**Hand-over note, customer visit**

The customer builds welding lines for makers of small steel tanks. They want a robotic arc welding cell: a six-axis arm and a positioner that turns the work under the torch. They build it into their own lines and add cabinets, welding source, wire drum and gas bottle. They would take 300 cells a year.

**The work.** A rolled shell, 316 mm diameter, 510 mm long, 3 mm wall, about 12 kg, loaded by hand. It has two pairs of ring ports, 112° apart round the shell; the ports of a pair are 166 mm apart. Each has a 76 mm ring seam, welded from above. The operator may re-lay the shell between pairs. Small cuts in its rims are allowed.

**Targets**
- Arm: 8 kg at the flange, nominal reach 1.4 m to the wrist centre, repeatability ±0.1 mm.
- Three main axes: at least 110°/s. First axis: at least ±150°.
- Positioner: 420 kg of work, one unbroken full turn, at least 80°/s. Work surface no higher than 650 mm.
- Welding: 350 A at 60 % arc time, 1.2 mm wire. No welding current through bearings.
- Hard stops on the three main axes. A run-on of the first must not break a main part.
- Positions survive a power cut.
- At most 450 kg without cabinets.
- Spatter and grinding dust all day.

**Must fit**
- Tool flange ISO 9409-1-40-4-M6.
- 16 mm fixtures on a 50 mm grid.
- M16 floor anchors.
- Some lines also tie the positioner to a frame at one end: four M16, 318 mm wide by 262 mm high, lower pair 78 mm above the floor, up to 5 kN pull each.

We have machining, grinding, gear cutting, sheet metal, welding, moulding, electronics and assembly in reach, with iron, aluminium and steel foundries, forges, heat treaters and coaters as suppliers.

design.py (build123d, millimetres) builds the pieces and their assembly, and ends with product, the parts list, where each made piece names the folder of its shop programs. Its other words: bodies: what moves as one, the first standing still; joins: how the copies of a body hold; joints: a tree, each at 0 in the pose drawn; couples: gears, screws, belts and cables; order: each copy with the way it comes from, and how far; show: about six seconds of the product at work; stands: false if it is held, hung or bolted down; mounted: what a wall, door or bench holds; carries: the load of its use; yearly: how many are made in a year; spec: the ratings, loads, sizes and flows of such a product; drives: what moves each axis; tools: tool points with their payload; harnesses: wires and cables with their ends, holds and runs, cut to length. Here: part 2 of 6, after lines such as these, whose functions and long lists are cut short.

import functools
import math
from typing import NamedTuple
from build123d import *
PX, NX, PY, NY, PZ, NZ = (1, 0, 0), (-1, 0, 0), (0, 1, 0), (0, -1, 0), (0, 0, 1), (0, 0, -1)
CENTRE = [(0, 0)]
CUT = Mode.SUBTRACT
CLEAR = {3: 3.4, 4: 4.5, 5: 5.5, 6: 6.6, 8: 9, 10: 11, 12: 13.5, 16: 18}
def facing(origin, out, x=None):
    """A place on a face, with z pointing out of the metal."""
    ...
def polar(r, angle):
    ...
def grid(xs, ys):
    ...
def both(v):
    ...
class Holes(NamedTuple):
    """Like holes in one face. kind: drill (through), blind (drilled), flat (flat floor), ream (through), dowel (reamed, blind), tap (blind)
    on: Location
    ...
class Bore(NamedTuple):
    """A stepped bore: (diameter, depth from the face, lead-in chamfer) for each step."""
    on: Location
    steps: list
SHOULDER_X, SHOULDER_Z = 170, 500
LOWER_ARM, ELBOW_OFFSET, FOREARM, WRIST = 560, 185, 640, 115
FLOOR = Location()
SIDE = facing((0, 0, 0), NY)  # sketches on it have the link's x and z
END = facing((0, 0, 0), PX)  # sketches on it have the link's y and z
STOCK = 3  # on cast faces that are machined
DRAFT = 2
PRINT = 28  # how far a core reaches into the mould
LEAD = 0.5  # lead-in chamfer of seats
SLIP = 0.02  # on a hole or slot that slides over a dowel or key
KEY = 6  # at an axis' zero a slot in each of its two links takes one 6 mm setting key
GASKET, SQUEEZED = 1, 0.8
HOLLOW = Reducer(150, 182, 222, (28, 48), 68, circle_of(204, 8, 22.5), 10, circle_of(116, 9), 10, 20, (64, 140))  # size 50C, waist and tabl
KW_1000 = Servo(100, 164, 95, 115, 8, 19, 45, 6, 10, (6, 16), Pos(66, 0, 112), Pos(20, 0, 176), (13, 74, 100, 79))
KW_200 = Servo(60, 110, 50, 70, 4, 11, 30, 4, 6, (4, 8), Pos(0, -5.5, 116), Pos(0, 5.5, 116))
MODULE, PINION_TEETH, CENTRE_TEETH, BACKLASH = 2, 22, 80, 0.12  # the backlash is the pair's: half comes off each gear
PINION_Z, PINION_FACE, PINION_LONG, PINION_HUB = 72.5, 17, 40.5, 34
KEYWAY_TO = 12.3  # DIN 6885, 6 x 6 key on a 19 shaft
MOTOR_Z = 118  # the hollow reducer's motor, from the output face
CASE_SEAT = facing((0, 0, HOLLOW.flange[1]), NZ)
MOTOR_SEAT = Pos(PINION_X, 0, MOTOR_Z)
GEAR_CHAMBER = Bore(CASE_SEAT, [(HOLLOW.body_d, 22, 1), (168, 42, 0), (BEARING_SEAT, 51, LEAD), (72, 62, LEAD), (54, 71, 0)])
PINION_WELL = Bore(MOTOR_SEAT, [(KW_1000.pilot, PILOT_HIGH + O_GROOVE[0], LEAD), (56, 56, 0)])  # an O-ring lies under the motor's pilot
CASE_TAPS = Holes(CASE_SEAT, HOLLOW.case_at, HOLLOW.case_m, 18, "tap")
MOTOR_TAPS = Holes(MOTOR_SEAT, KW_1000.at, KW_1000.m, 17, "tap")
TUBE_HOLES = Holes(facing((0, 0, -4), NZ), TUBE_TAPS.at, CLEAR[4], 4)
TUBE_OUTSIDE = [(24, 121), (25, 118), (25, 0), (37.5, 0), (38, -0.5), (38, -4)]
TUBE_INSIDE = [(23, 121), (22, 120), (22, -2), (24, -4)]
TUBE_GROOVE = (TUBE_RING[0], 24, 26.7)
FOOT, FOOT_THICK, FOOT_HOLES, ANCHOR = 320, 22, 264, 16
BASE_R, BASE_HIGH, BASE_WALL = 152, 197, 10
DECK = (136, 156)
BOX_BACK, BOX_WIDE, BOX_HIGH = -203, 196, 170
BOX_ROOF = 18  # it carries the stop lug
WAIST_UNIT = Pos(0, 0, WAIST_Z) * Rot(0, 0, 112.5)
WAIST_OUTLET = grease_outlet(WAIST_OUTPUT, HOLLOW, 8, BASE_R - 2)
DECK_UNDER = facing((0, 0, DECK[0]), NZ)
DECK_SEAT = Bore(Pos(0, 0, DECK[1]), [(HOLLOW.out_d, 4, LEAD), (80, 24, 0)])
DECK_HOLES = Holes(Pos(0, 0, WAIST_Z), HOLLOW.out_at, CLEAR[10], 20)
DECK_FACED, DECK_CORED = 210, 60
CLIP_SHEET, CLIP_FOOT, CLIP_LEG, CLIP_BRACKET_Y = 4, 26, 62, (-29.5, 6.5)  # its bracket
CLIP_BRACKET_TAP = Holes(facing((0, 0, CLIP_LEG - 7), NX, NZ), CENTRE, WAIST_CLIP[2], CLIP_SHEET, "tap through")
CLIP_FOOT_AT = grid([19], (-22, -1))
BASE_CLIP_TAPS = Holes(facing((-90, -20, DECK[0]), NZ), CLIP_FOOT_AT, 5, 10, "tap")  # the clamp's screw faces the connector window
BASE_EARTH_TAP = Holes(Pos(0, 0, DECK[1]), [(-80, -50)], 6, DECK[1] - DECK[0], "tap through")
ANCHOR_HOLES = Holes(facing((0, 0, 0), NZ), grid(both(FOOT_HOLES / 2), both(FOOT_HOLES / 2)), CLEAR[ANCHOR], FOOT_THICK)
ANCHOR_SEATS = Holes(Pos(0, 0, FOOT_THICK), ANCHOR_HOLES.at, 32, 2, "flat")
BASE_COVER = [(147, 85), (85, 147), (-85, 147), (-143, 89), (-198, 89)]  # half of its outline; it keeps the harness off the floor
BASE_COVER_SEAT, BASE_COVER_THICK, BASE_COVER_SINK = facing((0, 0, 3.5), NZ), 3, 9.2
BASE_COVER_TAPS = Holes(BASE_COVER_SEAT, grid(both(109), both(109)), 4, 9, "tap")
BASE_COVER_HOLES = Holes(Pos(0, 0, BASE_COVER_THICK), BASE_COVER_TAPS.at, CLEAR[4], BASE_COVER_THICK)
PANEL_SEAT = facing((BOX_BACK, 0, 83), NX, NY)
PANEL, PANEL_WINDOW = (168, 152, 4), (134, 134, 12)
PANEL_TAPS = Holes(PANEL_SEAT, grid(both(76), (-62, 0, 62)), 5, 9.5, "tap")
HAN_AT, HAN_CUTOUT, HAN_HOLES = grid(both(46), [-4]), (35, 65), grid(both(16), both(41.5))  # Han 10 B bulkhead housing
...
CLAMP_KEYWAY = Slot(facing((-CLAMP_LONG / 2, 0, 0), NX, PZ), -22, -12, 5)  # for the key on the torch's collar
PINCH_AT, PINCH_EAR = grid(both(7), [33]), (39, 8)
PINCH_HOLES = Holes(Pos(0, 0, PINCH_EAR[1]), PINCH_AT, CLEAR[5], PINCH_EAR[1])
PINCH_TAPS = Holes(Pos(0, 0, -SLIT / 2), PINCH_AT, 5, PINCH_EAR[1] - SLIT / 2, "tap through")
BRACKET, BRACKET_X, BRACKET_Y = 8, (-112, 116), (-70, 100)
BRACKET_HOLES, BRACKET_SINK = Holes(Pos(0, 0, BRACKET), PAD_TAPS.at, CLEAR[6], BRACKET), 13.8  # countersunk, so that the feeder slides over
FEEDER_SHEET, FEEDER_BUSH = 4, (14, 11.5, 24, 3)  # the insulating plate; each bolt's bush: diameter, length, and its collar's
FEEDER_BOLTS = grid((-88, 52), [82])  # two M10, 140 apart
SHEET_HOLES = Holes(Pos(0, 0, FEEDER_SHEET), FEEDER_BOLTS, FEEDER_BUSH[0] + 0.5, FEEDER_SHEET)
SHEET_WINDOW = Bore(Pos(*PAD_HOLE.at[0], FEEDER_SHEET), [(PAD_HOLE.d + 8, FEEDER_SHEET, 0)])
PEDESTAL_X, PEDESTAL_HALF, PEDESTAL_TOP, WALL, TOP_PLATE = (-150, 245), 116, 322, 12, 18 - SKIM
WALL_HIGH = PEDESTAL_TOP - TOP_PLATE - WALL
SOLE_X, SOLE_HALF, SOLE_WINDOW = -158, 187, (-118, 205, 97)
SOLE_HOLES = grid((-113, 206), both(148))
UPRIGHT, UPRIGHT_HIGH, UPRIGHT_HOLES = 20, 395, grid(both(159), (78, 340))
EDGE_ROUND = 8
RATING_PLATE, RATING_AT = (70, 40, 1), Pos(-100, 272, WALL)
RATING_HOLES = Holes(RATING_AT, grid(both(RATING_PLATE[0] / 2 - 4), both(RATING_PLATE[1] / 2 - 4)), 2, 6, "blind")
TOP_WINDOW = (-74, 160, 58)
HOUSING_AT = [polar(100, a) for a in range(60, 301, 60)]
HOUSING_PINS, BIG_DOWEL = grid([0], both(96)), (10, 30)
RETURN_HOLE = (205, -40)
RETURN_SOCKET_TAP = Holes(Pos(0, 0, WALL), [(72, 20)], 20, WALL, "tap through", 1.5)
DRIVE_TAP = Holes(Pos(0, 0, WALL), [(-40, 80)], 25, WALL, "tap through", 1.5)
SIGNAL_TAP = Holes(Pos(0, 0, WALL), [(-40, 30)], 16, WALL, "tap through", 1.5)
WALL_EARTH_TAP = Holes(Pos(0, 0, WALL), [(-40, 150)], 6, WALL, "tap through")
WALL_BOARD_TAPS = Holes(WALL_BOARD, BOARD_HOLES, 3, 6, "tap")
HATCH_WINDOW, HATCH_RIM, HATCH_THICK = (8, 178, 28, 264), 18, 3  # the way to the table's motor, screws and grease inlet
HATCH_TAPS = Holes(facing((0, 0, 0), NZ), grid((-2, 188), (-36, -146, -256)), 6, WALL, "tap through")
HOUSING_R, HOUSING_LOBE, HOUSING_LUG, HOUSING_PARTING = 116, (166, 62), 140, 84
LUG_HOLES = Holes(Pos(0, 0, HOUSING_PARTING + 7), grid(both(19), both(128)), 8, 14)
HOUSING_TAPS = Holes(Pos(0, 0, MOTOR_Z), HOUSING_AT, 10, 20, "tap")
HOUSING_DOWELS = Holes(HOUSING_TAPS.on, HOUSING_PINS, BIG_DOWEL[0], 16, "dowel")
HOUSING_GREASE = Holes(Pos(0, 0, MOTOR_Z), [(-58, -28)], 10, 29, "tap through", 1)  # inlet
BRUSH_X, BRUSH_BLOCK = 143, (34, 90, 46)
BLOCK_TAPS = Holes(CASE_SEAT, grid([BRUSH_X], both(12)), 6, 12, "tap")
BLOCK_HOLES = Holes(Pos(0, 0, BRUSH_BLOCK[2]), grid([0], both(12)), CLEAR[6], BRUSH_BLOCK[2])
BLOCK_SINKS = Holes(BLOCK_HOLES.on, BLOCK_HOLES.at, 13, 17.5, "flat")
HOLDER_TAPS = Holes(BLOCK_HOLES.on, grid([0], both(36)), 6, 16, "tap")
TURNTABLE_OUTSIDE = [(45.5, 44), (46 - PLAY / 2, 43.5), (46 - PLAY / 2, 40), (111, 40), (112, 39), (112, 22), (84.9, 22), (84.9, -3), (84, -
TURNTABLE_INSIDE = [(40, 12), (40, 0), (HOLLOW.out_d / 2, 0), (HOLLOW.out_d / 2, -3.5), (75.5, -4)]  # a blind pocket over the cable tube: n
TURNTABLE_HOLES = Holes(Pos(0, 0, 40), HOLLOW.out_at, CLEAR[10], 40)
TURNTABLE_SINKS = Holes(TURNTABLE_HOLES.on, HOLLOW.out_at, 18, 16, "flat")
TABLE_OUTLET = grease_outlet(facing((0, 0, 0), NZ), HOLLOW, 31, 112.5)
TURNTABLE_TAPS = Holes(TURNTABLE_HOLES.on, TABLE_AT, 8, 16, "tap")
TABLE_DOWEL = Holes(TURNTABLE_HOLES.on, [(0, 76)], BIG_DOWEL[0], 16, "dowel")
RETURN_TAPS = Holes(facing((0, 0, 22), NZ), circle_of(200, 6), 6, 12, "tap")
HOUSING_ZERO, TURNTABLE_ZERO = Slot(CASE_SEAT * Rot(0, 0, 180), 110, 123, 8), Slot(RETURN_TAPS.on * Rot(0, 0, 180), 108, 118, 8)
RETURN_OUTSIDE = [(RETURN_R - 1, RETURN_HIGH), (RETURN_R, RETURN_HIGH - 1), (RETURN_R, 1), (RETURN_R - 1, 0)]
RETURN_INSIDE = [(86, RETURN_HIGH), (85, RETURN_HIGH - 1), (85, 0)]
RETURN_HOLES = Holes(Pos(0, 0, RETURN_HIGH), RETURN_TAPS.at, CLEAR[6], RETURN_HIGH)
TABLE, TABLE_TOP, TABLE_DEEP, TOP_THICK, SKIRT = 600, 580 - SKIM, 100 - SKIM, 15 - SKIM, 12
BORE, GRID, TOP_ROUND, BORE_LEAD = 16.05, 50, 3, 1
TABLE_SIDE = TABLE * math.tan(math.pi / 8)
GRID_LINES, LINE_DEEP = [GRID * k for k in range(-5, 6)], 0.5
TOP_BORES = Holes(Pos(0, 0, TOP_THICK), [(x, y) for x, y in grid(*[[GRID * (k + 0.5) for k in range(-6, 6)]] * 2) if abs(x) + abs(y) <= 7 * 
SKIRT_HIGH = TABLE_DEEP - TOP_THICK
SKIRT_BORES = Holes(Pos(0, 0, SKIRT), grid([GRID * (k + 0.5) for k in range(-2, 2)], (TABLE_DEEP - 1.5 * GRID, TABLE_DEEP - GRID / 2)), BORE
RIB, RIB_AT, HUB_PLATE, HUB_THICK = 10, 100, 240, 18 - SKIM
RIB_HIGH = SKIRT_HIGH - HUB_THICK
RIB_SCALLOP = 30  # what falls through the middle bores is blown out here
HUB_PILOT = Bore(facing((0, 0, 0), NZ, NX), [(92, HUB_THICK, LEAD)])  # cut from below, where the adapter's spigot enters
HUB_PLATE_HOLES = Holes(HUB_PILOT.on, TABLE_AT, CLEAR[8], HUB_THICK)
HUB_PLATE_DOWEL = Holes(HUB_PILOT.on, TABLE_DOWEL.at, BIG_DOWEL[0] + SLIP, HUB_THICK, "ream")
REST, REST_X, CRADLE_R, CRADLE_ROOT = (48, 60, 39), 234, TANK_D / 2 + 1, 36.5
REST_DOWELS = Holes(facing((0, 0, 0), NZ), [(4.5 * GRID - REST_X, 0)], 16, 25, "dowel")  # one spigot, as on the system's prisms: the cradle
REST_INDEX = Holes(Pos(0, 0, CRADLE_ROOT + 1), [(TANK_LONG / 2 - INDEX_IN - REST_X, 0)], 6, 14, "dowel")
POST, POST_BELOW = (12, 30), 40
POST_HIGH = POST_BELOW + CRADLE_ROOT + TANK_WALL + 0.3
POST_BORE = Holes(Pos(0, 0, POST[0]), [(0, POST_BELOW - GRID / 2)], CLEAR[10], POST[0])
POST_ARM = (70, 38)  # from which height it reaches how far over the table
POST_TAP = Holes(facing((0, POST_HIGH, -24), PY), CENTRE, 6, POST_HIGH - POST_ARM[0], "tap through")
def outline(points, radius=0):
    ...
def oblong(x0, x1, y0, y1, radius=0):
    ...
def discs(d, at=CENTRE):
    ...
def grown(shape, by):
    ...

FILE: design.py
def slab(sketch, z0, z1, on=FLOOR, taper=0, mode=Mode.ADD):
    """Extrudes a sketch from z0 to z1 of a place; with taper it narrows toward z1."""
    way = Plane(on).z_dir * math.copysign(1, z1 - z0)
    faces = [face if face.normal_at().dot(way) > 0 else -face for face in sketch.moved(on * Pos(0, 0, z0)).faces()]
    extrude(faces, amount=abs(z1 - z0), taper=taper, mode=mode)


def drafted(sketch, z0, z1, on=FLOOR, taper=DRAFT):
    """Extrudes a sketch both ways from the parting, with draft."""
    slab(sketch, 0, z0, on, taper)
    slab(sketch, 0, z1, on, taper)


def rod(d, z0, z1, on=FLOOR, at=CENTRE, mode=Mode.ADD):
    slab(discs(d, at), z0, z1, on, mode=mode)


def spin(profile, on=FLOOR, rounds=(), mode=Mode.ADD):
    """Revolves (radius, z) points about the z of a place. rounds: (index of a corner, radius)."""
    with BuildSketch() as half:
        add(outline(profile))
        for corner, radius in rounds:
            fillet(half.vertices().sort_by_distance((*profile[corner], 0))[0], radius)
    revolve(half.sketch.moved(on * Rot(90, 0, 0)), Axis(on.position, Plane(on).z_dir), mode=mode)


def groove(d, z0, z1):
    """Cuts a groove down to a diameter, round z."""
    spin([(d / 2, z0), (d, z0), (d, z1), (d / 2, z1)], mode=CUT)


def roof(low, high, on, reach=300):
    """Gives draft to the two faces at y = low and y = high of a place, whose x is the pull."""
    fall = reach * math.tan(math.radians(1.2))
    slab(outline([(0, low), (reach, low + fall), (reach, high - fall), (0, high), (-reach, high - fall), (-reach, low + fall)]), -1000, 1000, on, mode=Mode.INTERSECT)


def drill(*patterns, at=FLOOR):
    """Cuts hole patterns. A blind thread's core hole goes three pitches deeper, a blind reamed hole's 2 deeper."""
    for holes in patterns:
        rod(holes.d, 0, -holes.depth, at * holes.on, holes.at, CUT)
        if holes.kind == "tap":
            rod(holes.d - holes.pitch, 0, -holes.depth - 3 * holes.pitch, at * holes.on, holes.at, CUT)
        if holes.kind == "dowel":
            rod(holes.d - 0.3, 0, -holes.depth - 2, at * holes.on, holes.at, CUT)


def mouths(part, holes):
    """The edges at which a pattern's holes enter their face."""
    return [e for e in level(part, holes.on, 0) if e.geom_type == GeomType.CIRCLE and abs(2 * e.radius - holes.d) < 0.01]


def long_hole(x0, x1, wide):
    with BuildSketch() as sketch:
        SlotCenterPoint(((x0 + x1) / 2, 0), (x1, 0), wide)
    return sketch.sketch


def keyway(*slots):
    for on, start, end, depth in slots:
        slab(long_hole(start, end, KEY + SLIP), 0, -depth, on, mode=CUT)


def bore(*bores, at=FLOOR):
    for on, steps in bores:
        profile, top = [(0, 0)], 0
        for d, depth, lead in steps:
            profile += [(d / 2 + lead, -top), (d / 2, -top - lead)][:2 if lead else 1] + [(d / 2, -depth)]
            top = depth
        spin(profile + [(0, -top)], at * on, mode=CUT)


def face_off(on, d=1000, at=CENTRE, high=12):
    """Takes the stock off a cast face."""
    rod(d, 0, high, on, at, CUT)


def level(part, on, z):
    """The edges that lie at a height of a place."""
    plane = Plane(on)
    return [e for e in part.edges() if all(abs(plane.to_local_coords(e @ t).Z - z) < 0.01 for t in (0, 0.3, 0.7))]


def link_section(x0, x1, y0, y1, parting, radius):
    """A rounded section whose flanks lean in from the parting."""
    lean0, lean1 = (abs(y - parting) * math.tan(math.radians(3)) for y in (y0, y1))
    with BuildSketch() as sketch:
        add(outline([(x0, parting), (x0 + lean0, y0), (x1 - lean0, y0), (x1, parting), (x1 - lean1, y1), (x0 + lean1, y1)]))
        fillet([v for v in sketch.vertices() if abs(v.Y - parting) > 1], radius)
    return sketch.sketch


def gear_outline(teeth):
    """Involute spur teeth, 20 degrees, with a tooth on +x."""
    pitch_r = MODULE * teeth / 2
    base_r, root_r, tip_r = pitch_r * math.cos(math.radians(20)), pitch_r - 1.25 * MODULE, pitch_r + MODULE
    involute = lambda r: math.tan(a := math.acos(min(base_r / r, 1))) - a
    half = lambda r: math.degrees((math.pi * MODULE / 2 - BACKLASH / 2) / (2 * pitch_r) + involute(pitch_r) - involute(r))
    with BuildSketch() as sketch:
        with BuildLine():
            for k in range(teeth):
                mid, following = 360 * k / teeth, 360 * (k + 1) / teeth
                for side in (-1, 1):
                    ThreePointArc(*[polar(r, mid + side * half(r)) for r in (max(base_r, root_r), pitch_r, tip_r)])
                    if base_r > root_r:
                        Line(polar(root_r, mid + side * half(root_r)), polar(base_r, mid + side * half(base_r)))
                Line(polar(tip_r, mid - half(tip_r)), polar(tip_r, mid + half(tip_r)))
                Line(polar(root_r, mid + half(root_r)), polar(root_r, following - half(root_r)))
        make_face()
    return sketch.sketch


# ======== Base

def base_casting():
    inner = BASE_R - BASE_WALL
    with BuildPart() as base:
        slab(oblong(*both(FOOT / 2), *both(FOOT / 2), 14), -STOCK, FOOT_THICK, taper=DRAFT)
        fillet(level(base, FLOOR, FOOT_THICK), 3)
        slab(discs(2 * BASE_R), -STOCK, BASE_HIGH + STOCK, taper=1.2)
        fillet([e for e in level(base, FLOOR, FOOT_THICK) if e.is_closed], 4)
        slab(oblong(BOX_BACK - 5.8, -90, *both(BOX_WIDE / 2), 14), -STOCK, BOX_HIGH, taper=1.2)  # connector box
        fillet([e for e in level(base, FLOOR, BOX_HIGH) if math.hypot((e @ 0.5).X, (e @ 0.5).Y) > BASE_R], 4)
        end, wide, root = STOP_LUG
        slab(oblong(-end, -inner, *both(wide / 2), 4), BOX_HIGH - 1, BASE_HIGH - 2, taper=1.2)  # stop lug
        fillet([e for e in base.edges(Select.NEW) if e.center().Z < BASE_HIGH - 3], root)
        slab(discs(2 * inner - 8), BASE_HIGH + STOCK, DECK[1] + STOCK, taper=DRAFT, mode=CUT)  # cup round the reducer
        fillet(level(base, FLOOR, DECK[1] + STOCK), 8)
    return base.part


def base_core():
    with BuildPart() as core:
        slab(discs(2 * (BASE_R - BASE_WALL) + 2), -PRINT, DECK[0] - STOCK, taper=DRAFT)
        fillet(level(core, FLOOR, DECK[0] - STOCK), 8)
        slab(oblong(BOX_BACK + 20, -90, -84, 84, 12), -PRINT, DECK[0] - 14, taper=1.5)
        slab(oblong(BOX_BACK + 10, -BASE_R - 2, -74, 74, 12), -PRINT, BOX_HIGH - BOX_ROOF, taper=1.5)
        fillet(level(core, FLOOR, BOX_HIGH - BOX_ROOF), 5)
        slab(panel_window(), -18, 12, PANEL_SEAT)
        slab(discs(DECK_CORED), DECK[0] - 10, DECK[1] + PRINT, taper=DRAFT)
    return core.part


def base_cover_outline():
    return outline(BASE_COVER + [(x, -y) for x, y in BASE_COVER[::-1]], 12)


def base_recess():
    return grown(base_cover_outline(), 0.5)


def make_base():
    with BuildPart() as base:
        add(base_casting())
        add(base_core(), mode=CUT)
        for face in (ANCHOR_HOLES.on, Pos(0, 0, BASE_HIGH), PANEL_SEAT):
            face_off(face)
        for face in (DECK_UNDER, DECK_SEAT.on):
            face_off(face, DECK_FACED)
        bore(DECK_SEAT)
        slab(base_recess(), 0, 10, BASE_COVER_SEAT, mode=CUT)
        drill(DECK_HOLES, BASE_CLIP_TAPS, BASE_EARTH_TAP, ANCHOR_HOLES, ANCHOR_SEATS, PANEL_TAPS, BASE_COVER_TAPS, *WAIST_OUTLET.holes)
        keyway(BASE_ZERO)
    return base.part


def make_base_cover():
    with BuildPart() as cover:
        slab(base_cover_outline(), 0, BASE_COVER_THICK)
        bore(*(Bore(place, [(BASE_COVER_HOLES.d, BASE_COVER_THICK, (BASE_COVER_SINK - BASE_COVER_HOLES.d) / 2)]) for place in BASE_COVER_HOLES.places()))
    return cover.part


def panel_window():
    return oblong(*both(PANEL_WINDOW[0] / 2), *both(PANEL_WINDOW[1] / 2), PANEL_WINDOW[2])


def connector_plate_blank():
    with BuildSketch() as blank:
        RectangleRounded(*PANEL[:2], 6)
        with Locations(*HAN_AT):
            RectangleRounded(*HAN_CUTOUT, 3, mode=CUT)
        add(discs(CLEAR[5], PANEL_TAPS.at), mode=CUT)
        with Locations(*WELD_HOLE.at):
            Circle(WELD_HOLE.d / 2, mode=CUT)
            Rectangle(WELD_NOSE[0] + 0.4, WELD_NOSE[1] + 0.4, align=(Align.CENTER, Align.MAX), mode=CUT)
    return blank.sketch


def make_connector_plate():
    with BuildPart() as plate:
        extrude(connector_plate_blank(), PANEL[2])
        drill(HAN_TAPS, CONTROL_TAP, GAS_TAP, BOARD_TAPS)
    return plate.part


def make_battery_board():
    with BuildPart() as board:
        slab(oblong(*both(BOARD[0] / 2), *both(BOARD[1] / 2)), 0, BOARD[2])
        rod(3.2, 0, BOARD[2], at=BOARD_HOLES, mode=CUT)
        rod(2.6, 0, BOARD[2], Pos(CELL_X, 0), CELL_HOLES, CUT)
    return board.part


def make_clip_bracket():
    t = CLIP_SHEET
    with BuildSketch() as section:
        add(outline([(0, 0), (CLIP_FOOT, 0), (CLIP_FOOT, t), (t, t), (t, CLIP_LEG), (0, CLIP_LEG)]))
        for corner, radius in (((0, 0, 0), 2 * t), ((t, t, 0), t)):
            fillet(section.vertices().sort_by_distance(corner)[0], radius)
    with BuildPart() as bracket:
        slab(section.sketch, *(-y for y in CLIP_BRACKET_Y), SIDE)
        rod(CLEAR[5], 0, t, at=CLIP_FOOT_AT, mode=CUT)
        drill(CLIP_BRACKET_TAP)
    return bracket.part


def make_cable_tube():
    with BuildPart() as tube:
        spin(TUBE_OUTSIDE + TUBE_INSIDE[::-1])
        groove(*TUBE_GROOVE)
        drill(TUBE_HOLES)
    return tube.part


def make_pinion():
    with BuildPart() as pinion:
        slab(gear_outline(PINION_TEETH), 0, PINION_FACE)
        rod(PINION_HUB, PINION_FACE, PINION_LONG)
        bore(Bore(Pos(0, 0, PINION_LONG), [(KW_1000.shaft, PINION_LONG, LEAD)]))
        slab(oblong(0, KEYWAY_TO, *both(KW_1000.key / 2)), 0, PINION_LONG, mode=CUT)
    return pinion.part


# ======== Turret

def turret_rim(r):
    """A circle that runs out on two tangents to the tail."""
    (x, y), back = polar(r, RIM_TANGENT), -r - RIM_TAIL
    half = y + (x - back) / math.tan(math.radians(RIM_TANGENT))
    with BuildSketch() as sketch:
        with BuildLine():
            ThreePointArc((x, -y), (r, 0), (x, y))
            Polyline((x, y), (back, half), (back, -half), (x, -y))
        make_face()
        fillet(sketch.vertices().group_by(Axis.X)[0], 10)
    return sketch.sketch


def turret_tail():
    with BuildPart() as tail:
        drafted(outline(TAIL, 8), *both(TAIL_WIDE / 2), SIDE, 1.2)
        fillet([e for y in both(TAIL_WIDE / 2) for e in level(tail, SIDE, y)], 5)
    return tail.part


def turret_casting():
    low, top = TURRET_Z - 5.5, TURRET_TOP + 5.5
    step_r, step_top = DRUM_STEP
    with BuildPart() as turret:
        loft([turret_rim(TURRET_R - inset).moved(Pos(0, 0, z)) for inset, z in ((0, low), (0, RIM_TOP - 3), (3, RIM_TOP), (30, RIM_TOP + 4))], ruled=True)
        spin([(0, TURRET_Z), (step_r, TURRET_Z), DRUM_STEP, (DRUM_R[0], step_top + 3), (DRUM_R[1], top), (0, top)], rounds=[(2, 4), (3, 5)])
        slab(outline(MOTOR_PAD), low, top)
        fillet([e for e in turret.edges().filter_by(Axis.Z) if e.center().Y > 125 and e.length > 80], 12)
        roof(low, top, END)
        drafted(oblong(120, STOP_R + STOP_NOSE[0] / 2, PIN_MOUTH_Z - STOCK, STOP_NOSE[1], 4), *both(STOP_NOSE[0] / 2), SIDE)
        add(turret_tail())
        loft([link_section(x0, x1, y0, y1, 0, 14).moved(Pos(0, 0, z)) for z, x0, x1, y0, y1 in COLUMN])
        barrel = SIDE * Pos(SHOULDER_X, SHOULDER_Z)
        rim, back = STOCK - JOINT_Y, -SHOULDER_MOTOR_Y - STOCK
        spin([(0, back), (SHOULDER_R, back), (SHOULDER_R + 2, 0), (SHOULDER_R, rim), (0, rim)], barrel * Rot(0, 0, 90), [(1, 10)])
        slab(outline(STOP_PAD, 8), 0, rim, barrel, DRAFT)
        drafted(oblong(*both(LIFT_BOSS / 2), 0, LIFT_BOSS_TOP - SHOULDER_Z, 4), *(side - LIFT_BOSS_Y for side in both(LIFT_BOSS / 2)), barrel)
        spin([(0, rim), (89.5, rim), (88, 45), (72, 45), (70.5, 15), (0, 15)], barrel, mode=CUT)
    return turret.part


def column_core():
    with BuildPart() as core:
        drafted(outline(COLUMN_POCKET, 16), -50 - PRINT, 52, SIDE)
        fillet(level(core, SIDE, 52), 8)
    return core.part


def gear_chamber_core():
    with BuildPart() as core:
        spin([(0, 10), (86.5, 13), (88, 67), (81, 67), (80, 87), (0, 87)], rounds=[(2, 3), (4, 4)])
    return core.part


def make_turret():
    with BuildPart() as turret:
        add(turret_casting())
        add(column_core(), mode=CUT)
        face_off(TURRET_UNDER)
        slab(oblong(*TURRET_FACED), TURRET_TOP, TURRET_TOP + 10, mode=CUT)
        face_off(SHOULDER_RIM, 400)
        face_off(SHOULDER_MOTOR, 2 * SHOULDER_R + 2)
        bore(GEAR_CHAMBER, PINION_WELL, at=WAIST_UNIT)
        drill(CASE_TAPS, MOTOR_TAPS, at=WAIST_UNIT)
        bore(SHOULDER_BORE, SHOULDER_PILOT)
        drill(SHOULDER_TAPS, SHOULDER_MOTOR_TAPS, STOP_TAPS, STOP_DOWELS, SHOULDER_GREASE, WAIST_STOP_SEAT, WAIST_STOP, PIN_TAP, WAIST_GREASE, HOOD_TAPS, TURRET_CLIP_TAPS)
        drill(LIFT_SEATS, LIFT_TAPS, FRONT_LIFT_SEAT, FRONT_LIFT_TAP)
        keyway(*TURRET_ZEROS)
    return turret.part


def make_waist_stop_pin():
    with BuildPart() as pin:
        spin([(0, PIN_OUTSIDE[0][1]), *PIN_OUTSIDE, (0, PIN_OUTSIDE[-1][1])])
        groove(*PIN_GROOVE)
    return pin.part


def shoulder_stop_casting():
    with BuildPart() as block:
        slab(outline(STOP_BLOCK, 6), -STOCK, STOP_THICK, taper=DRAFT)
    return block.part


def make_shoulder_stop():
    with BuildPart() as block:
        add(shoulder_stop_casting())
        for face in (STOP_HOLES.on, *STOP_SEATS):
            face_off(face)
        drill(STOP_HOLES, STOP_BORES, STOP_SINKS, *BUFFER_TAPS)
    return block.part


def hood_cowl(wall, outlet_wall):
    """The cowl's skin, or with the thickness of its walls, its hollow."""
    radius, x, z = COWL_ROOF
    with BuildSketch() as plan:
        Circle(COWL_R - wall)
        add(oblong(COWL_X[0] + wall, COWL_X[1] - wall, -COWL_R - 1, COWL_Y - wall), mode=Mode.INTERSECT)
        add(oblong(STOCK + 1 - outlet_wall, COWL_R, *both(COWL_R)).moved(Pos(*OUTLET_AT[:2]) * Rot(0, 0, OUTLET_TURN)), mode=CUT)
        fillet(plan.vertices(), COWL_CORNER - wall)
    with BuildPart() as cowl:
        slab(plan.sketch, -STOCK, z + radius, taper=1.2)
        rod(2 * (radius - wall), 0, 2 * COWL_R, SIDE, [(x, z)], Mode.INTERSECT)
        fillet(cowl.faces().sort_by(Axis.Z)[-1].edges(), COWL_ROUND - wall)
    return cowl.part


def cable_hood_casting():
    (x, y), (long, wide, high) = HOOD_CENTRE, HOOD

    def box(wall, top):
        with BuildPart() as body:
            slab(oblong(x - long / 2 + wall, x + long / 2 - wall, y - wide / 2 + wall, y + wide / 2 - wall, 16 - wall), -STOCK, top, taper=1.2)
            fillet(level(body, FLOOR, top), 11 - wall)
        return body.part

    with BuildPart() as hood:
        add(box(0, high))
        add(hood_cowl(0, 0))
        slab(discs(22, HOOD_TAPS.at), -STOCK, HOOD_EAR, taper=DRAFT)
        add(box(HOOD_WALL, high - 8), mode=CUT)
        add(hood_cowl(HOOD_WALL, OUTLET_WALL), mode=CUT)
    return hood.part


def make_cable_hood():
    with BuildPart() as hood:
        add(cable_hood_casting())
        face_off(HOOD_HOLES.on)
        face_off(HOOD_OUTLET.on, HOOD_OUTLET_SEAT)
        drill(HOOD_HOLES, HOOD_OUTLET, HOOD_GLANDS)
    return hood.part


# ======== Lower arm

def lower_arm_casting():
    out, inner = ARM_PARTING - ARM_OUT, ARM_PARTING - ARM_IN - STOCK
    with BuildPart() as arm:
        loft([link_section(x0, x1, *BEAM_Y, ARM_PARTING, BEAM_ROUND).moved(Pos(0, 0, z)) for z, x0, x1 in BEAM])
        for z, r, recess, deep, _ in HUBS:
            hub = facing((0, ARM_PARTING, z), NY, PZ if z else NZ)
            spin([(0, inner), (r, inner), (r + 1.5, 0), (r, out), (0, out)], hub, [(3, 7)])
            floor = out - deep + STOCK
            spin([(0, floor), (recess - 4, floor), (recess, out), (0, out)], hub, [(1, 5)], CUT)
        slab(outline(ARM_RECESS, 5), -BEAM_Y[0], -BEAM_Y[0] - RECESS_DEEP, SIDE, 20, CUT)
    return arm.part


def lower_arm_core():
    with BuildPart() as core:
        loft([link_section(x0 + ARM_WALL, x1 - ARM_WALL, BEAM_Y[0] + ARM_WALL, BEAM_Y[1] - ARM_WALL, ARM_PARTING, BEAM_ROUND - ARM_WALL).moved(Pos(0, 0, z)) for z, x0, x1 in BEAM])
        for z, r, *_ in HUBS:
            rod(2 * r - 6, 0, -ARM_OUT, SIDE, [(0, z)], CUT)
        for port in ARM_PORTS:
            spin([(0, -10), (SCOOP / 2 + 6, -10), (SCOOP / 2 + 6, 90), (0, 90)], port, [(1, 8)], CUT)  # leaves a boss for the gland
        rod(FEED_PAD[0], 0, -ARM_OUT, SIDE, [FEED_PAD[1]], CUT)
        rod(CORE_HOLES.d - 6, -ARM_WALL - 2, 20, CORE_HOLES.on, CORE_HOLES.at)
    return core.part


def make_lower_arm():
    with BuildPart() as arm:
        add(lower_arm_casting())
        add(lower_arm_core(), mode=CUT)
        face_off(facing((0, ARM_IN, LOWER_ARM / 2), PY))
        bore(*ARM_PILOTS, *ARM_FLOORS, *PORT_SCOOPS)
        drill(*ARM_HOLES, *PORT_TAPS, CORE_HOLES, *ARM_OUTLETS[0].holes, *ARM_OUTLETS[1].holes)
        keyway(*ARM_ZEROS)
    return arm.part


# ======== Elbow

def egg(top, low, drop):
    """Two circles and their tangents: the upper one on the roll axis."""
    lean = math.degrees(math.asin((top - low) / drop))
    (ax, ay), (bx, by), z = polar(top, -lean), polar(low, -lean), ELBOW_OFFSET
    with BuildSketch() as sketch:
        with BuildLine():
            ThreePointArc((ax, z + ay), (0, z + top), (-ax, z + ay))
            Line((-ax, z + ay), (-bx, z - drop + by))
            ThreePointArc((-bx, z - drop + by), (0, z - drop - low), (bx, z - drop + by))
            Line((bx, z - drop + by), (ax, z + ay))
        make_face()
    return sketch.sketch

def elbow_housing_casting():
    back, rim, motor = ELBOW_BACK - 4, STOCK - JOINT_Y, -ELBOW_MOTOR_Y - STOCK
    with BuildPart() as housing:
        slab(outline(BACK_RIM, 14), back, 8, END)
        roof(back, 8, facing((0, 0, 0), NZ, PY))
        slab(egg(EGG, EGG_LOW, EGG_DROP), 0, 112, END)
        loft([egg(*row).moved(END * Pos(0, 0, x)) for x, *row in ((112, EGG, EGG_LOW, EGG_DROP), (142, NOSE_R - 4, NOSE_R - 4 - (EGG - EGG_LOW) / 10, EGG_DROP / 10))], ruled=True)
        rod(2 * NOSE_R, 100, NOSE_END + 4, END * Pos(0, ELBOW_OFFSET) * Rot(0, 0, 90))
        roof(back, NOSE_END + 4, facing((0, 0, 0), NZ, PY))
        spin([(0, motor), (ELBOW_R, motor), (ELBOW_R + 1, 0), (ELBOW_R - 1, rim), (0, rim)], SIDE * Rot(0, 0, -90), [(1, 6)])
        drafted(outline(ELBOW_NECK, 12), -8, 64, SIDE)
        slab(discs(STOP_BOSS, ELBOW_STOPS.at), 0, rim, SIDE, DRAFT)
        slab(grown(outline(SIDE_BOX, 9), 3), 0, STOCK - BOX_Y, SIDE, 1.5)
        drafted(oblong(*PAD_X, 225, PAD_Z + STOCK, 4), *both(PAD_WIDE / 2), SIDE, 1.5)
        slab(discs(GLAND_BOSS), -20, STOCK, ELBOW_GLAND.on, 8)
        spin([(0, rim), (64.5, rim), (63, 49), (53.5, 49), (52, 23), (0, 23)], SIDE, mode=CUT)
    return housing.part


def box_window():
    with BuildSketch() as window:
        add(grown(outline(SIDE_BOX), -6))
        fillet(window.vertices(), 21)
    return window.sketch


def elbow_housing_core():
    with BuildPart() as core:
        slab(egg(EGG - EGG_WALL, EGG_LOW - EGG_WALL, EGG_DROP), ELBOW_BACK - 40, BULKHEAD_X - 6, END)
        rod(2 * (EGG - EGG_WALL) - 8, 100, BULKHEAD_X, END, [(0, ELBOW_OFFSET)])
        slab(box_window(), 20, 30 - BOX_Y, SIDE)
        for side in (-1, 1):  # ledges for the motor plate
            slab(oblong(*sorted((side * 31, side * 62)), -34, 17, 4), STOCK, -50, LEDGE, mode=CUT)
        spin([(0, -80), (42, -80), (42, -43), (60, -43), (60, 40), (0, 40)], NOSE)
    return core.part


def make_elbow_housing():
    with BuildPart() as housing:
        add(elbow_housing_casting())
        add(elbow_housing_core(), mode=CUT)
        face_off(NOSE)
        slab(oblong(-100, 100, 77, 280), 0, 10, BACK, mode=CUT)
        face_off(LID_SEAT)
        face_off(PAD_TAPS.on)
        face_off(ELBOW_RIM, 2 * ELBOW_R + 4)
        face_off(ELBOW_RIM, STOP_BOSS, ELBOW_STOPS.at)
        face_off(ELBOW_MOTOR, 2 * ELBOW_R + 2)
        face_off(ELBOW_GLAND.on, GLAND_BOSS - 2)
        bore(ELBOW_BORE, ELBOW_PILOT, NOSE_BORE, LEDGE_SEAT)
        drill(ELBOW_TAPS, ELBOW_MOTOR_TAPS, ELBOW_GREASE, ELBOW_STOPS, ROLL_TAPS, BACK_TAPS, LEDGE_TAPS, LID_TAPS, PAD_TAPS, PAD_HOLE, ELBOW_GLAND)
        keyway(*ELBOW_ZEROS)
    return housing.part


def motor_cover_casting():
    def cup(inset):
        with BuildPart() as body:
            loft([egg(EGG - inset - lean, EGG_LOW - inset - lean, EGG_DROP).moved(Pos(0, 0, z)) for z, lean in ((-STOCK, 0), (MOTOR_COVER - inset, 4))], ruled=True)
            fillet(level(body, FLOOR, MOTOR_COVER - inset), 20 - inset)
        return body.part

    with BuildPart() as cover:
        add(cup(0))
        slab(outline(BACK_RIM, 14), -STOCK, COVER_FLANGE, taper=DRAFT)
        add(cup(COVER_WALL), mode=CUT)
    return cover.part


def make_motor_cover():
    with BuildPart() as cover:
        add(motor_cover_casting())
        face_off(MOTOR_COVER_HOLES.on)
        drill(MOTOR_COVER_HOLES, MOTOR_COVER_SEATS, BREATHER_TAP)
    return cover.part


def motor_cover_gasket_blank():
    with BuildSketch() as blank:
        add(outline(BACK_RIM, 14))
        add(egg(EGG - EGG_WALL, EGG_LOW - EGG_WALL, EGG_DROP), mode=CUT)
        add(discs(CLEAR[5], BACK_TAPS.at), mode=CUT)
    return blank.sketch


def make_motor_cover_gasket():
    with BuildPart() as gasket:
        slab(motor_cover_gasket_blank(), 0, GASKET)
    return gasket.part


def lid_gasket_blank():
    with BuildSketch() as blank:
        add(box_lid_blank())
        add(box_window(), mode=CUT)
    return blank.sketch


def make_lid_gasket():
    with BuildPart() as gasket:
        slab(lid_gasket_blank(), 0, GASKET)
    return gasket.part


def box_lid_blank():
    with BuildSketch() as blank:
        add(outline(SIDE_BOX, 9))
        add(discs(CLEAR[4], LID_TAPS.at), mode=CUT)
    return blank.sketch


def make_box_lid():
    with BuildPart() as lid:
        slab(box_lid_blank(), 0, LID)
        drill(LID_SOCKET, LID_OUTLET)
    return lid.part


def roll_motor_plate_blank():
    with BuildSketch() as blank:
        Circle(45)
        add(oblong(-50, 50, -39, 42), mode=Mode.INTERSECT)
        add(discs(KW_200.pilot + 0.3, [ROLL_MOTOR_AT]), mode=CUT)
        with Locations(*LEDGE_TAPS.at):
            SlotCenterToCenter(3, 5, rotation=90, mode=CUT)
    return blank.sketch


def make_roll_motor_plate():
    with BuildPart() as plate:
        slab(roll_motor_plate_blank(), 0, PLATE)
        drill(ROLL_PLATE_TAPS)
    return plate.part


def make_roll_hub():
    with BuildPart() as hub:
        spin(HUB_OUTSIDE + HUB_INSIDE[::-1])
        drill(HUB_HOLES, HUB_TAPS, HUB_DOWEL)
    return hub.part


def make_wire_guide():
    with BuildPart() as guide:
        spin(GUIDE_OUTSIDE + GUIDE_INSIDE[::-1])
        groove(*GUIDE_GROOVE)
    return guide.part


def bracket_outline():
    return outline([(BRACKET_X[0], BRACKET_Y[0]), (BRACKET_X[1], BRACKET_Y[0]), (BRACKET_X[1], 50), (80, BRACKET_Y[1]), (BRACKET_X[0], BRACKET_Y[1])], 8)


def feeder_insulator_outline():
    """It overhangs the bracket, so that dust does not bridge its edge."""
    return grown(bracket_outline(), 4)


def make_feeder_insulator():
    with BuildPart() as plate:
        slab(feeder_insulator_outline(), 0, FEEDER_SHEET)
        drill(SHEET_HOLES)
        bore(SHEET_WINDOW)
    return plate.part


def feeder_bracket_blank():
    with BuildSketch() as blank:
        add(bracket_outline())
        add(discs(PAD_HOLE.d + 7, PAD_HOLE.at), mode=CUT)
        with Locations(*FEEDER_BOLTS):
            SlotCenterToCenter(16, CLEAR[10], mode=CUT)  # the feeder slides to set the torch cable's slack
    return blank.sketch


def make_feeder_bracket():
    with BuildPart() as bracket:
        slab(feeder_bracket_blank(), 0, BRACKET)
        bore(*(Bore(place, [(BRACKET_HOLES.d, BRACKET, (BRACKET_SINK - BRACKET_HOLES.d) / 2)]) for place in BRACKET_HOLES.places()))
    return bracket.part


# ======== Forearm and wrist

def forearm_side(inset=0):
    """The outline of the forearm's side and of its cover: round at the back, flaring to the cheek."""
    r, big, rear, flare = HALF_THICK - inset, CHEEK_R - inset, FOREARM_REAR + HALF_THICK, 9
    x, z = polar(big, 90 + flare)
    knee = FOREARM + x - (z - r) / math.tan(math.radians(flare))
    with BuildSketch() as sketch:
        with BuildLine():
            ThreePointArc((rear, r), (rear - r, 0), (rear, -r))
            Polyline((rear, -r), (knee, -r), (FOREARM + x, -z))
            ThreePointArc((FOREARM + x, -z), (FOREARM + big, 0), (FOREARM + x, z))
            Polyline((FOREARM + x, z), (knee, r), (rear, r))
        make_face()
    return sketch.sketch


def fork_gap():
    (x0, z0), (x1, z1) = FORK_ROOT
    with BuildPart() as gap:
        slab(outline([(x1 + 0.5, 0), (x1, z1), (x0 - 20, z0 + 20), (720, z0 + 20), (720, -z0 - 20), (x0 - 20, -z0 - 20), (x1, -z1)]), -60, 60, SIDE)
        slab(outline([(FORK_HALF, 0), (FORK_HALF + 2, 75), (-FORK_HALF - 2, 75), (-FORK_HALF, 0), (-FORK_HALF - 2, -75), (FORK_HALF + 2, -75)]), 400, 800, END, mode=Mode.INTERSECT)
    return gap.part


def forearm_casting():
    with BuildPart() as forearm:
        rod(2 * NOSE_R, FLANGE_X[0] - 4, FLANGE_X[1] + 3, END)
        roof(FLANGE_X[0] - 4, FLANGE_X[1] + 3, facing((0, 0, 0), PY, PZ))
        spin([(0, 200), (NECK_R + 10, 200), (NECK_R, 214), (NECK_R, 262), (NECK_R + 8, 305), (0, 305)], END, [(2, 12), (3, 60)])
        for side in (-1, 1):  # ribs from the flange to the body
            rib = lambda z: outline([(side * y, h) for y, h in ((RIB_Y[0] - 1.5, 0), (RIB_Y[0], -z), (RIB_Y[1], -z), (RIB_Y[1] + 1.5, 0), (RIB_Y[1], z), (RIB_Y[0], z))])
            loft([rib(z).moved(END * Pos(0, 0, x)) for x, z in ((200, 45), (255, 39), (310, 40))])
        slab(forearm_side(), *both(HALF_WIDE + 4), SIDE)
        roof(*both(HALF_WIDE + 3.5), facing((0, 0, 0), NX, PZ))
        add(fork_gap(), mode=CUT)
    return forearm.part


def forearm_core():
    with BuildPart() as core:
        slab(outline([(296, -18), (318, -ROOM_HALF), (528, -ROOM_HALF), (560, -6), (560, 6), (528, ROOM_HALF), (318, ROOM_HALF), (296, 18)], 8), -46, 46, SIDE)
        slab(oblong(312, 520, *both(ROOM_HALF - 1), 14), -54, 54, SIDE)
        for cheek, bridge in zip(CHEEKS, ((420, 454), (396, 430))):  # windows, and a bridge between them
            slab(oblong(297, bridge[0], *both(WINDOW_HALF), 28), -30, 30, cheek)
            slab(oblong(bridge[1], 526, *both(WINDOW_HALF), 6), -30, 30, cheek)
        spin([(0, FLANGE_X[0] - 35), (NECK_BORE / 2, FLANGE_X[0] - 35), (NECK_BORE / 2, 255), (28, 312), (0, 312)], END)
    return core.part


def plate_pocket():
    x0, x1, wide, radius = PLATE_POCKET
    return oblong(x0, x1, *both(wide / 2), radius)


def make_forearm():
    with BuildPart() as forearm:
        add(forearm_casting())
        add(forearm_core(), mode=CUT)
        face_off(FOREARM_BACK)
        for cheek in CHEEKS:
            face_off(cheek, 500, [(490, 0)])
        for side in (-1, 1):
            slab(oblong(*both(NOSE_R), *sorted((side * HEAD_FLAT, side * 75))), FLANGE_X[1], FLANGE_X[1] + 6, END, mode=CUT)
        slab(plate_pocket(), 0, -HALF_WIDE - BEND_PLATE_Y, CHEEKS[0], mode=CUT)
        bore(FOREARM_PILOT, BEND_BORE, SUPPORT_BORE)
        drill(FOREARM_HOLES, FOREARM_DOWEL, *COVER_TAPS, BEND_TAPS, BEND_LEDGE_TAPS, JACK_TAPS, CLIP_TAPS)
        keyway(*FOREARM_ZEROS)
    return forearm.part


def notches(wide):
    with BuildSketch() as sketch:
        for screw, outside in NOTCHES:
            SlotCenterPoint(outside, screw, wide)
    return sketch.sketch


def side_cover_casting(high, slope):
    rim = 5
    with BuildPart() as room:
        slab(forearm_side(COVER_WALL), -STOCK, rim - 1, taper=DRAFT)
        extrude(room.faces().sort_by(Axis.Z)[-1], high - COVER_WALL - rim + 1, taper=slope)
        slab(notches(NOTCH + 7), -STOCK, high, mode=CUT)  # walls round the screw notches
    with BuildPart() as cover:
        slab(forearm_side(), -STOCK, rim, taper=DRAFT)
        extrude(cover.faces().sort_by(Axis.Z)[-1], high - rim, taper=slope)
        fillet(level(cover, FLOOR, high), 4)
        add(room.part, mode=CUT)
        slab(notches(NOTCH + 1), high, COVER_SEAT, taper=DRAFT, mode=CUT)
    return cover.part


def side_cover(high, slope):
    with BuildPart() as cover:
        add(side_cover_casting(high, slope))
        face_off(COVER_HOLES.on, 1500)
        drill(COVER_HOLES)
    return cover.part


def make_belt_cover():
    return side_cover(*BELT_COVER)


def make_wire_cover():
    return side_cover(*WIRE_COVER)


def side_gasket_blank():
    with BuildSketch() as blank:
        add(forearm_side())
        add(forearm_side(5), mode=CUT)
        add(notches(NOTCH))
        add(forearm_side(), mode=Mode.INTERSECT)
        add(discs(CLEAR[4], COVER_AT), mode=CUT)
    return blank.sketch


def make_side_gasket():
    with BuildPart() as gasket:
        slab(side_gasket_blank(), 0, GASKET)
    return gasket.part


def bend_motor_plate_blank():
    with BuildSketch() as blank:
        RectangleRounded(*BEND_PLATE_SIZE, 6)
        Circle((KW_200.pilot + 0.3) / 2, mode=CUT)
        with Locations(*BEND_LEDGE_TAPS.at):
            SlotCenterToCenter(4, 5, mode=CUT)
    return blank.sketch


def make_bend_motor_plate():
    with BuildPart() as plate:
        slab(bend_motor_plate_blank(), 0, PLATE)
        drill(BEND_PLATE_TAPS)
    return plate.part


def make_tension_block():
    with BuildPart() as block:
        Box(*JACK_BLOCK, align=(Align.CENTER, Align.CENTER, Align.MIN))
        drill(JACK_HOLES, JACK_THREAD)
    return block.part


def wrist_body_casting():
    with BuildPart() as body:
        rod(2 * WRIST_R, *both(WRIST_HALF + 4), SIDE)
        roof(*both(WRIST_HALF + STOCK), facing((0, 0, 0), NX, PZ))
        rod(2 * WRIST_NOSE_R, 0, WRIST_NOSE + 4, END)
        roof(-100, WRIST_NOSE + STOCK, facing((0, 0, 0), PY, PZ))
    return body.part


def wrist_body_core():
    with BuildPart() as core:
        spin(WRIST_ROOM, END)
    return core.part


def make_wrist_body():
    with BuildPart() as body:
        add(wrist_body_casting())
        add(wrist_body_core(), mode=CUT)
        for face in (*WRIST_SIDES, WRIST_FRONT):
            face_off(face)
        bore(WRIST_PILOT, RING_SEAT, ADAPTER_SEAT)
        drill(WRIST_HOLES, SETTING_BORE, RING_TAPS, ADAPTER_TAPS)
        keyway(WRIST_ZERO)
    return body.part


def make_hollow_ring():
    with BuildPart() as ring:
        spin(RING_OUTSIDE + RING_INSIDE[::-1])
        groove(*RING_GROOVE)
        drill(RING_HOLES, RING_POST_TAP)
    return ring.part


def make_wrist_adapter():
    r, wide, deep = ADAPTER_GROOVE
    with BuildPart() as adapter:
        spin(ADAPTER_OUTSIDE + ADAPTER_INSIDE[::-1])
        spin([(r - wide / 2, 0), (r - wide / 2, -deep), (r + wide / 2, -deep), (r + wide / 2, 0)], TWIST_MOTOR, mode=CUT)
        drill(ADAPTER_HOLES, TWIST_MOTOR_TAPS)
        keyway(ADAPTER_ZERO)
    return adapter.part


def make_tool_flange():
    with BuildPart() as flange:
        spin(TOOL_FLANGE_OUTSIDE + TOOL_FLANGE_INSIDE[::-1])
        drill(TOOL_TAPS, TOOL_DOWEL, TOOL_FLANGE_HOLES)
        keyway(FLANGE_ZERO)
    return flange.part


# ======== Torch holder

def make_insulator():
    with BuildPart() as insulator:
        spin([(0, INSULATOR), *INSULATOR_OUTSIDE, (0, INSULATOR_OUTSIDE[-1][1])])
        drill(INSULATOR_HOLES, INSULATOR_SINKS, INSULATOR_DOWEL, INSULATOR_TAPS, MOUNT_DOWEL)
        bore(MOUNT_PILOT)
    return insulator.part


def torch_bracket_profile():
    slope = math.radians(TORCH_SLOPE)
    under = lambda x, below: (x, TORCH.position.Z - below / math.cos(slope) - (x - TORCH.position.X) * math.tan(slope))
    front, tip = MOUNT_END + BAR, TORCH.position.X + 9
    with BuildSketch() as profile:
        add(outline([(MOUNT_END, -BAR_TAIL), (front, -BAR_TAIL), under(front, CLAMP_FOOT + SEAT_THICK), under(tip, CLAMP_FOOT + SEAT_THICK), under(tip, CLAMP_FOOT), under(MOUNT_END, CLAMP_FOOT)]))
        fillet(profile.vertices().sort_by_distance((*under(front, CLAMP_FOOT + SEAT_THICK), 0))[0], 6.5)
    return profile.sketch


def make_torch_bracket():
    with BuildPart() as bracket:
        slab(torch_bracket_profile(), *both(BAR_WIDE / 2), SIDE)
        drill(BAR_HOLES, BAR_DOWELS, SEAT_HOLES, SEAT_DOWELS)
    return bracket.part


def torch_clamp_profile():
    with BuildSketch() as profile:
        Circle(CLAMP_D / 2)
        add(oblong(*both(BAR_WIDE / 2), -CLAMP_FOOT, 0))
        add(oblong(0, PINCH_EAR[0], *both(PINCH_EAR[1])))
        fillet([v for v in profile.vertices() if abs(math.hypot(v.X, v.Y) - CLAMP_D / 2) < 0.01 and abs(v.Y) > 1], 6.5)
    return profile.sketch


def make_torch_clamp():
    with BuildPart() as clamp:
        slab(torch_clamp_profile(), *both(CLAMP_LONG / 2), END)
        bore(CLAMP_BORE)
        slab(oblong(0, PINCH_EAR[0], *both(SLIT / 2)), *both(CLAMP_LONG / 2), END, mode=CUT)
        drill(CLAMP_TAPS, CLAMP_DOWELS, PINCH_HOLES, PINCH_TAPS)
        keyway(CLAMP_KEYWAY)
    return clamp.part


# ======== Positioner

def sole_plate_blank():
    with BuildSketch() as blank:
        add(oblong(SOLE_X, PEDESTAL_X[1], *both(SOLE_HALF)))
        fillet(blank.vertices().group_by(Axis.X)[0], 22)
        add(oblong(*SOLE_WINDOW[:2], *both(SOLE_WINDOW[2]), 12), mode=CUT)  # way in for the welder's torch
        add(discs(CLEAR[16], SOLE_HOLES), mode=CUT)
    return blank.sketch


def make_sole_plate():
    with BuildPart() as plate:
        slab(sole_plate_blank(), 0, WALL)
    return plate.part


def front_wall_blank():
    return oblong(PEDESTAL_X[0] + WALL, PEDESTAL_X[1], 0, WALL_HIGH)


def make_front_wall():
    with BuildPart() as wall:
        slab(front_wall_blank(), 0, WALL)
        drill(RATING_HOLES)
    return wall.part


def rating_plate_blank():
    with BuildSketch() as blank:
        RectangleRounded(*RATING_PLATE[:2], 2)
        add(discs(RATING_HOLES.d + 0.4, RATING_HOLES.at), mode=CUT)
    return blank.sketch


def make_rating_plate():
    with BuildPart() as plate:
        slab(rating_plate_blank(), 0, RATING_PLATE[2])
    return plate.part


def back_wall_blank():
    with BuildSketch() as blank:
        add(front_wall_blank())
        add(oblong(*HATCH_WINDOW, 15), mode=CUT)
    return blank.sketch


def make_back_wall():
    with BuildPart() as wall:
        slab(back_wall_blank(), 0, WALL)
        drill(DRIVE_TAP, SIGNAL_TAP, WALL_EARTH_TAP, WALL_BOARD_TAPS, HATCH_TAPS)
    return wall.part


def hatch_blank():
    with BuildSketch() as blank:
        add(grown(oblong(*HATCH_WINDOW), HATCH_RIM))
        fillet(blank.vertices(), 10)
        add(discs(CLEAR[6], [(x, -y) for x, y in HATCH_TAPS.at]), mode=CUT)
    return blank.sketch


def make_hatch():
    with BuildPart() as hatch:
        slab(hatch_blank(), 0, HATCH_THICK)
    return hatch.part


def end_wall_blank():
    return oblong(*both(PEDESTAL_HALF), 0, WALL_HIGH)


def make_end_wall():
    with BuildPart() as wall:
        slab(end_wall_blank(), 0, WALL)
        fillet(wall.edges().filter_by(Axis.Y).group_by(Axis.Z)[-1], EDGE_ROUND)
        drill(RETURN_SOCKET_TAP)
    return wall.part


def upright_blank():
    with BuildSketch() as blank:
        add(oblong(*both(SOLE_HALF), 0, UPRIGHT_HIGH))
        fillet(blank.vertices().group_by(Axis.Y)[-1], 22)
        add(discs(CLEAR[16], UPRIGHT_HOLES), mode=CUT)
    return blank.sketch


def make_upright():
    with BuildPart() as plate:
        slab(upright_blank(), 0, UPRIGHT)
    return plate.part


def top_plate_blank():
    with BuildSketch() as blank:
        add(oblong(*PEDESTAL_X, *both(PEDESTAL_HALF)))
        fillet(blank.vertices().group_by(Axis.X)[0], EDGE_ROUND + 1)
        add(oblong(*TOP_WINDOW[:2], *both(TOP_WINDOW[2]), 10), mode=CUT)
    return blank.sketch


TOP_PLATE_HOLES = Holes(Pos(0, 0, TOP_PLATE), HOUSING_AT, CLEAR[10], TOP_PLATE)
TOP_PLATE_BUSH = Holes(TOP_PLATE_HOLES.on, [RETURN_HOLE], 32, TOP_PLATE + 0.5, "flat")
TOP_PLATE_DOWELS = Holes(TOP_PLATE_HOLES.on, HOUSING_PINS, BIG_DOWEL[0] + SLIP, TOP_PLATE, "ream")


def make_top_plate():
    with BuildPart() as plate:
        slab(top_plate_blank(), 0, TOP_PLATE)
        fillet(plate.faces().sort_by(Axis.Z)[-1].outer_wire().edges().sort_by(Axis.X)[:-1], EDGE_ROUND)
        drill(TOP_PLATE_HOLES, TOP_PLATE_BUSH, TOP_PLATE_DOWELS)
    return plate.part


def gear_housing_casting():
    with BuildSketch() as plan:
        Circle(HOUSING_R + 1)
        add(oblong(0, HOUSING_LOBE[0], *both(HOUSING_LOBE[1])))
        fillet([v for v in plan.vertices() if v.X > 50], 14)
    with BuildPart() as housing:
        drafted(plan.sketch, HOLLOW.flange[1] - STOCK - HOUSING_PARTING, MOTOR_Z + STOCK - HOUSING_PARTING, Pos(0, 0, HOUSING_PARTING), 1.2)
        drafted(oblong(-30, 30, *both(HOUSING_LUG), 6), -7, 7, Pos(0, 0, HOUSING_PARTING))  # lugs to lift and clamp it by
    return housing.part


def make_gear_housing():
    with BuildPart() as housing:
        add(gear_housing_casting())
        add(gear_chamber_core(), mode=CUT)
        face_off(CASE_SEAT)
        face_off(MOTOR_SEAT)
        face_off(END * Pos(0, 0, HOUSING_LOBE[0] - STOCK))  # where the gate was
        bore(GEAR_CHAMBER, PINION_WELL)
        drill(CASE_TAPS, MOTOR_TAPS, HOUSING_TAPS, HOUSING_DOWELS, HOUSING_GREASE, BLOCK_TAPS, LUG_HOLES)
        keyway(HOUSING_ZERO)
    return housing.part


def make_table_adapter():
    with BuildPart() as adapter:
        spin([(0, TURNTABLE_OUTSIDE[0][1]), *TURNTABLE_OUTSIDE, *TURNTABLE_INSIDE[::-1], (0, TURNTABLE_INSIDE[0][1])])
        drill(TURNTABLE_HOLES, TURNTABLE_SINKS, TURNTABLE_TAPS, TABLE_DOWEL, RETURN_TAPS, *TABLE_OUTLET.holes)
        keyway(TURNTABLE_ZERO)
    return adapter.part

def make_return_ring():
    with BuildPart() as ring:
        spin(RETURN_OUTSIDE + RETURN_INSIDE[::-1])
        drill(RETURN_HOLES)
    return ring.part


def make_brush_block():
    with BuildPart() as block:
        Box(*BRUSH_BLOCK, align=(Align.CENTER, Align.CENTER, Align.MIN))
        drill(BLOCK_HOLES, BLOCK_SINKS, HOLDER_TAPS)
    return block.part


def table_top_blank():
    with BuildSketch() as blank:
        RegularPolygon(TABLE / 2, 8, major_radius=False, rotation=22.5)
    return blank.sketch


def make_table_top():
    vee = lambda at: outline([(at, TOP_THICK - LINE_DEEP), (at + 2 * LINE_DEEP, TOP_THICK + LINE_DEEP), (at - 2 * LINE_DEEP, TOP_THICK + LINE_DEEP)])
    with BuildSketch() as lines:
        for at in GRID_LINES:
            add(vee(at))
    with BuildPart() as top:
        slab(table_top_blank(), 0, TOP_THICK)
        fillet(level(top, FLOOR, TOP_THICK), TOP_ROUND)
        for across in (SIDE, END):
            slab(lines.sketch, -TABLE, TABLE, across, mode=CUT)
        drill(TOP_BORES)
        chamfer(mouths(top, TOP_BORES), BORE_LEAD)
    return top.part


def make_table_skirt():
    mitre = SKIRT * math.tan(math.pi / 8)
    with BuildPart() as skirt:
        slab(outline([(mitre - TABLE_SIDE / 2, 0), (TABLE_SIDE / 2 - mitre, 0), (TABLE_SIDE / 2, SKIRT), (-TABLE_SIDE / 2, SKIRT)]), 0, -SKIRT_HIGH, SIDE)
        drill(SKIRT_BORES)
        chamfer(mouths(skirt, SKIRT_BORES), BORE_LEAD)
    return skirt.part


def table_rib_blank():
    with BuildSketch() as blank:
        Rectangle(TABLE - 2 * SKIRT, RIB_HIGH)
        for x in both(RIB_AT):  # halved over the crossing ribs
            add(oblong(x - RIB / 2 - 0.2, x + RIB / 2 + 0.2, -0.2, RIB_HIGH), mode=CUT)
        add(discs(RIB_SCALLOP, grid([0], both(RIB_HIGH / 2))), mode=CUT)
    return blank.sketch


def make_table_rib():
    with BuildPart() as rib:
        slab(table_rib_blank(), 0, RIB)
    return rib.part


def hub_plate_blank():
    with BuildSketch() as blank:
        RectangleRounded(HUB_PLATE, HUB_PLATE, 15)
        Circle(42, mode=CUT)
    return blank.sketch


def make_hub_plate():
    with BuildPart() as plate:
        slab(hub_plate_blank(), 0, HUB_THICK)
        bore(HUB_PILOT)
        drill(HUB_PLATE_HOLES, HUB_PLATE_DOWEL)
    return plate.part


def tank_rest_profile():
    with BuildSketch() as profile:
        add(oblong(*both(REST[1] / 2), 0, REST[2]))
        add(discs(2 * CRADLE_R, [(0, CRADLE_ROOT + CRADLE_R)]), mode=CUT)
    return profile.sketch


def make_tank_rest():
    with BuildPart() as rest:
        slab(tank_rest_profile(), *both(REST[0] / 2), END)
        drill(REST_DOWELS, REST_INDEX)
    return rest.part


def make_clamp_post():
    low, reach = POST_ARM
    with BuildPart() as post:
        slab(oblong(*both(POST[1] / 2), 0, POST_HIGH), 0, POST[0])
        slab(oblong(*both(POST[1] / 2), low, POST_HIGH), 0, -reach)
        drill(POST_BORE, POST_TAP)
    return post.part
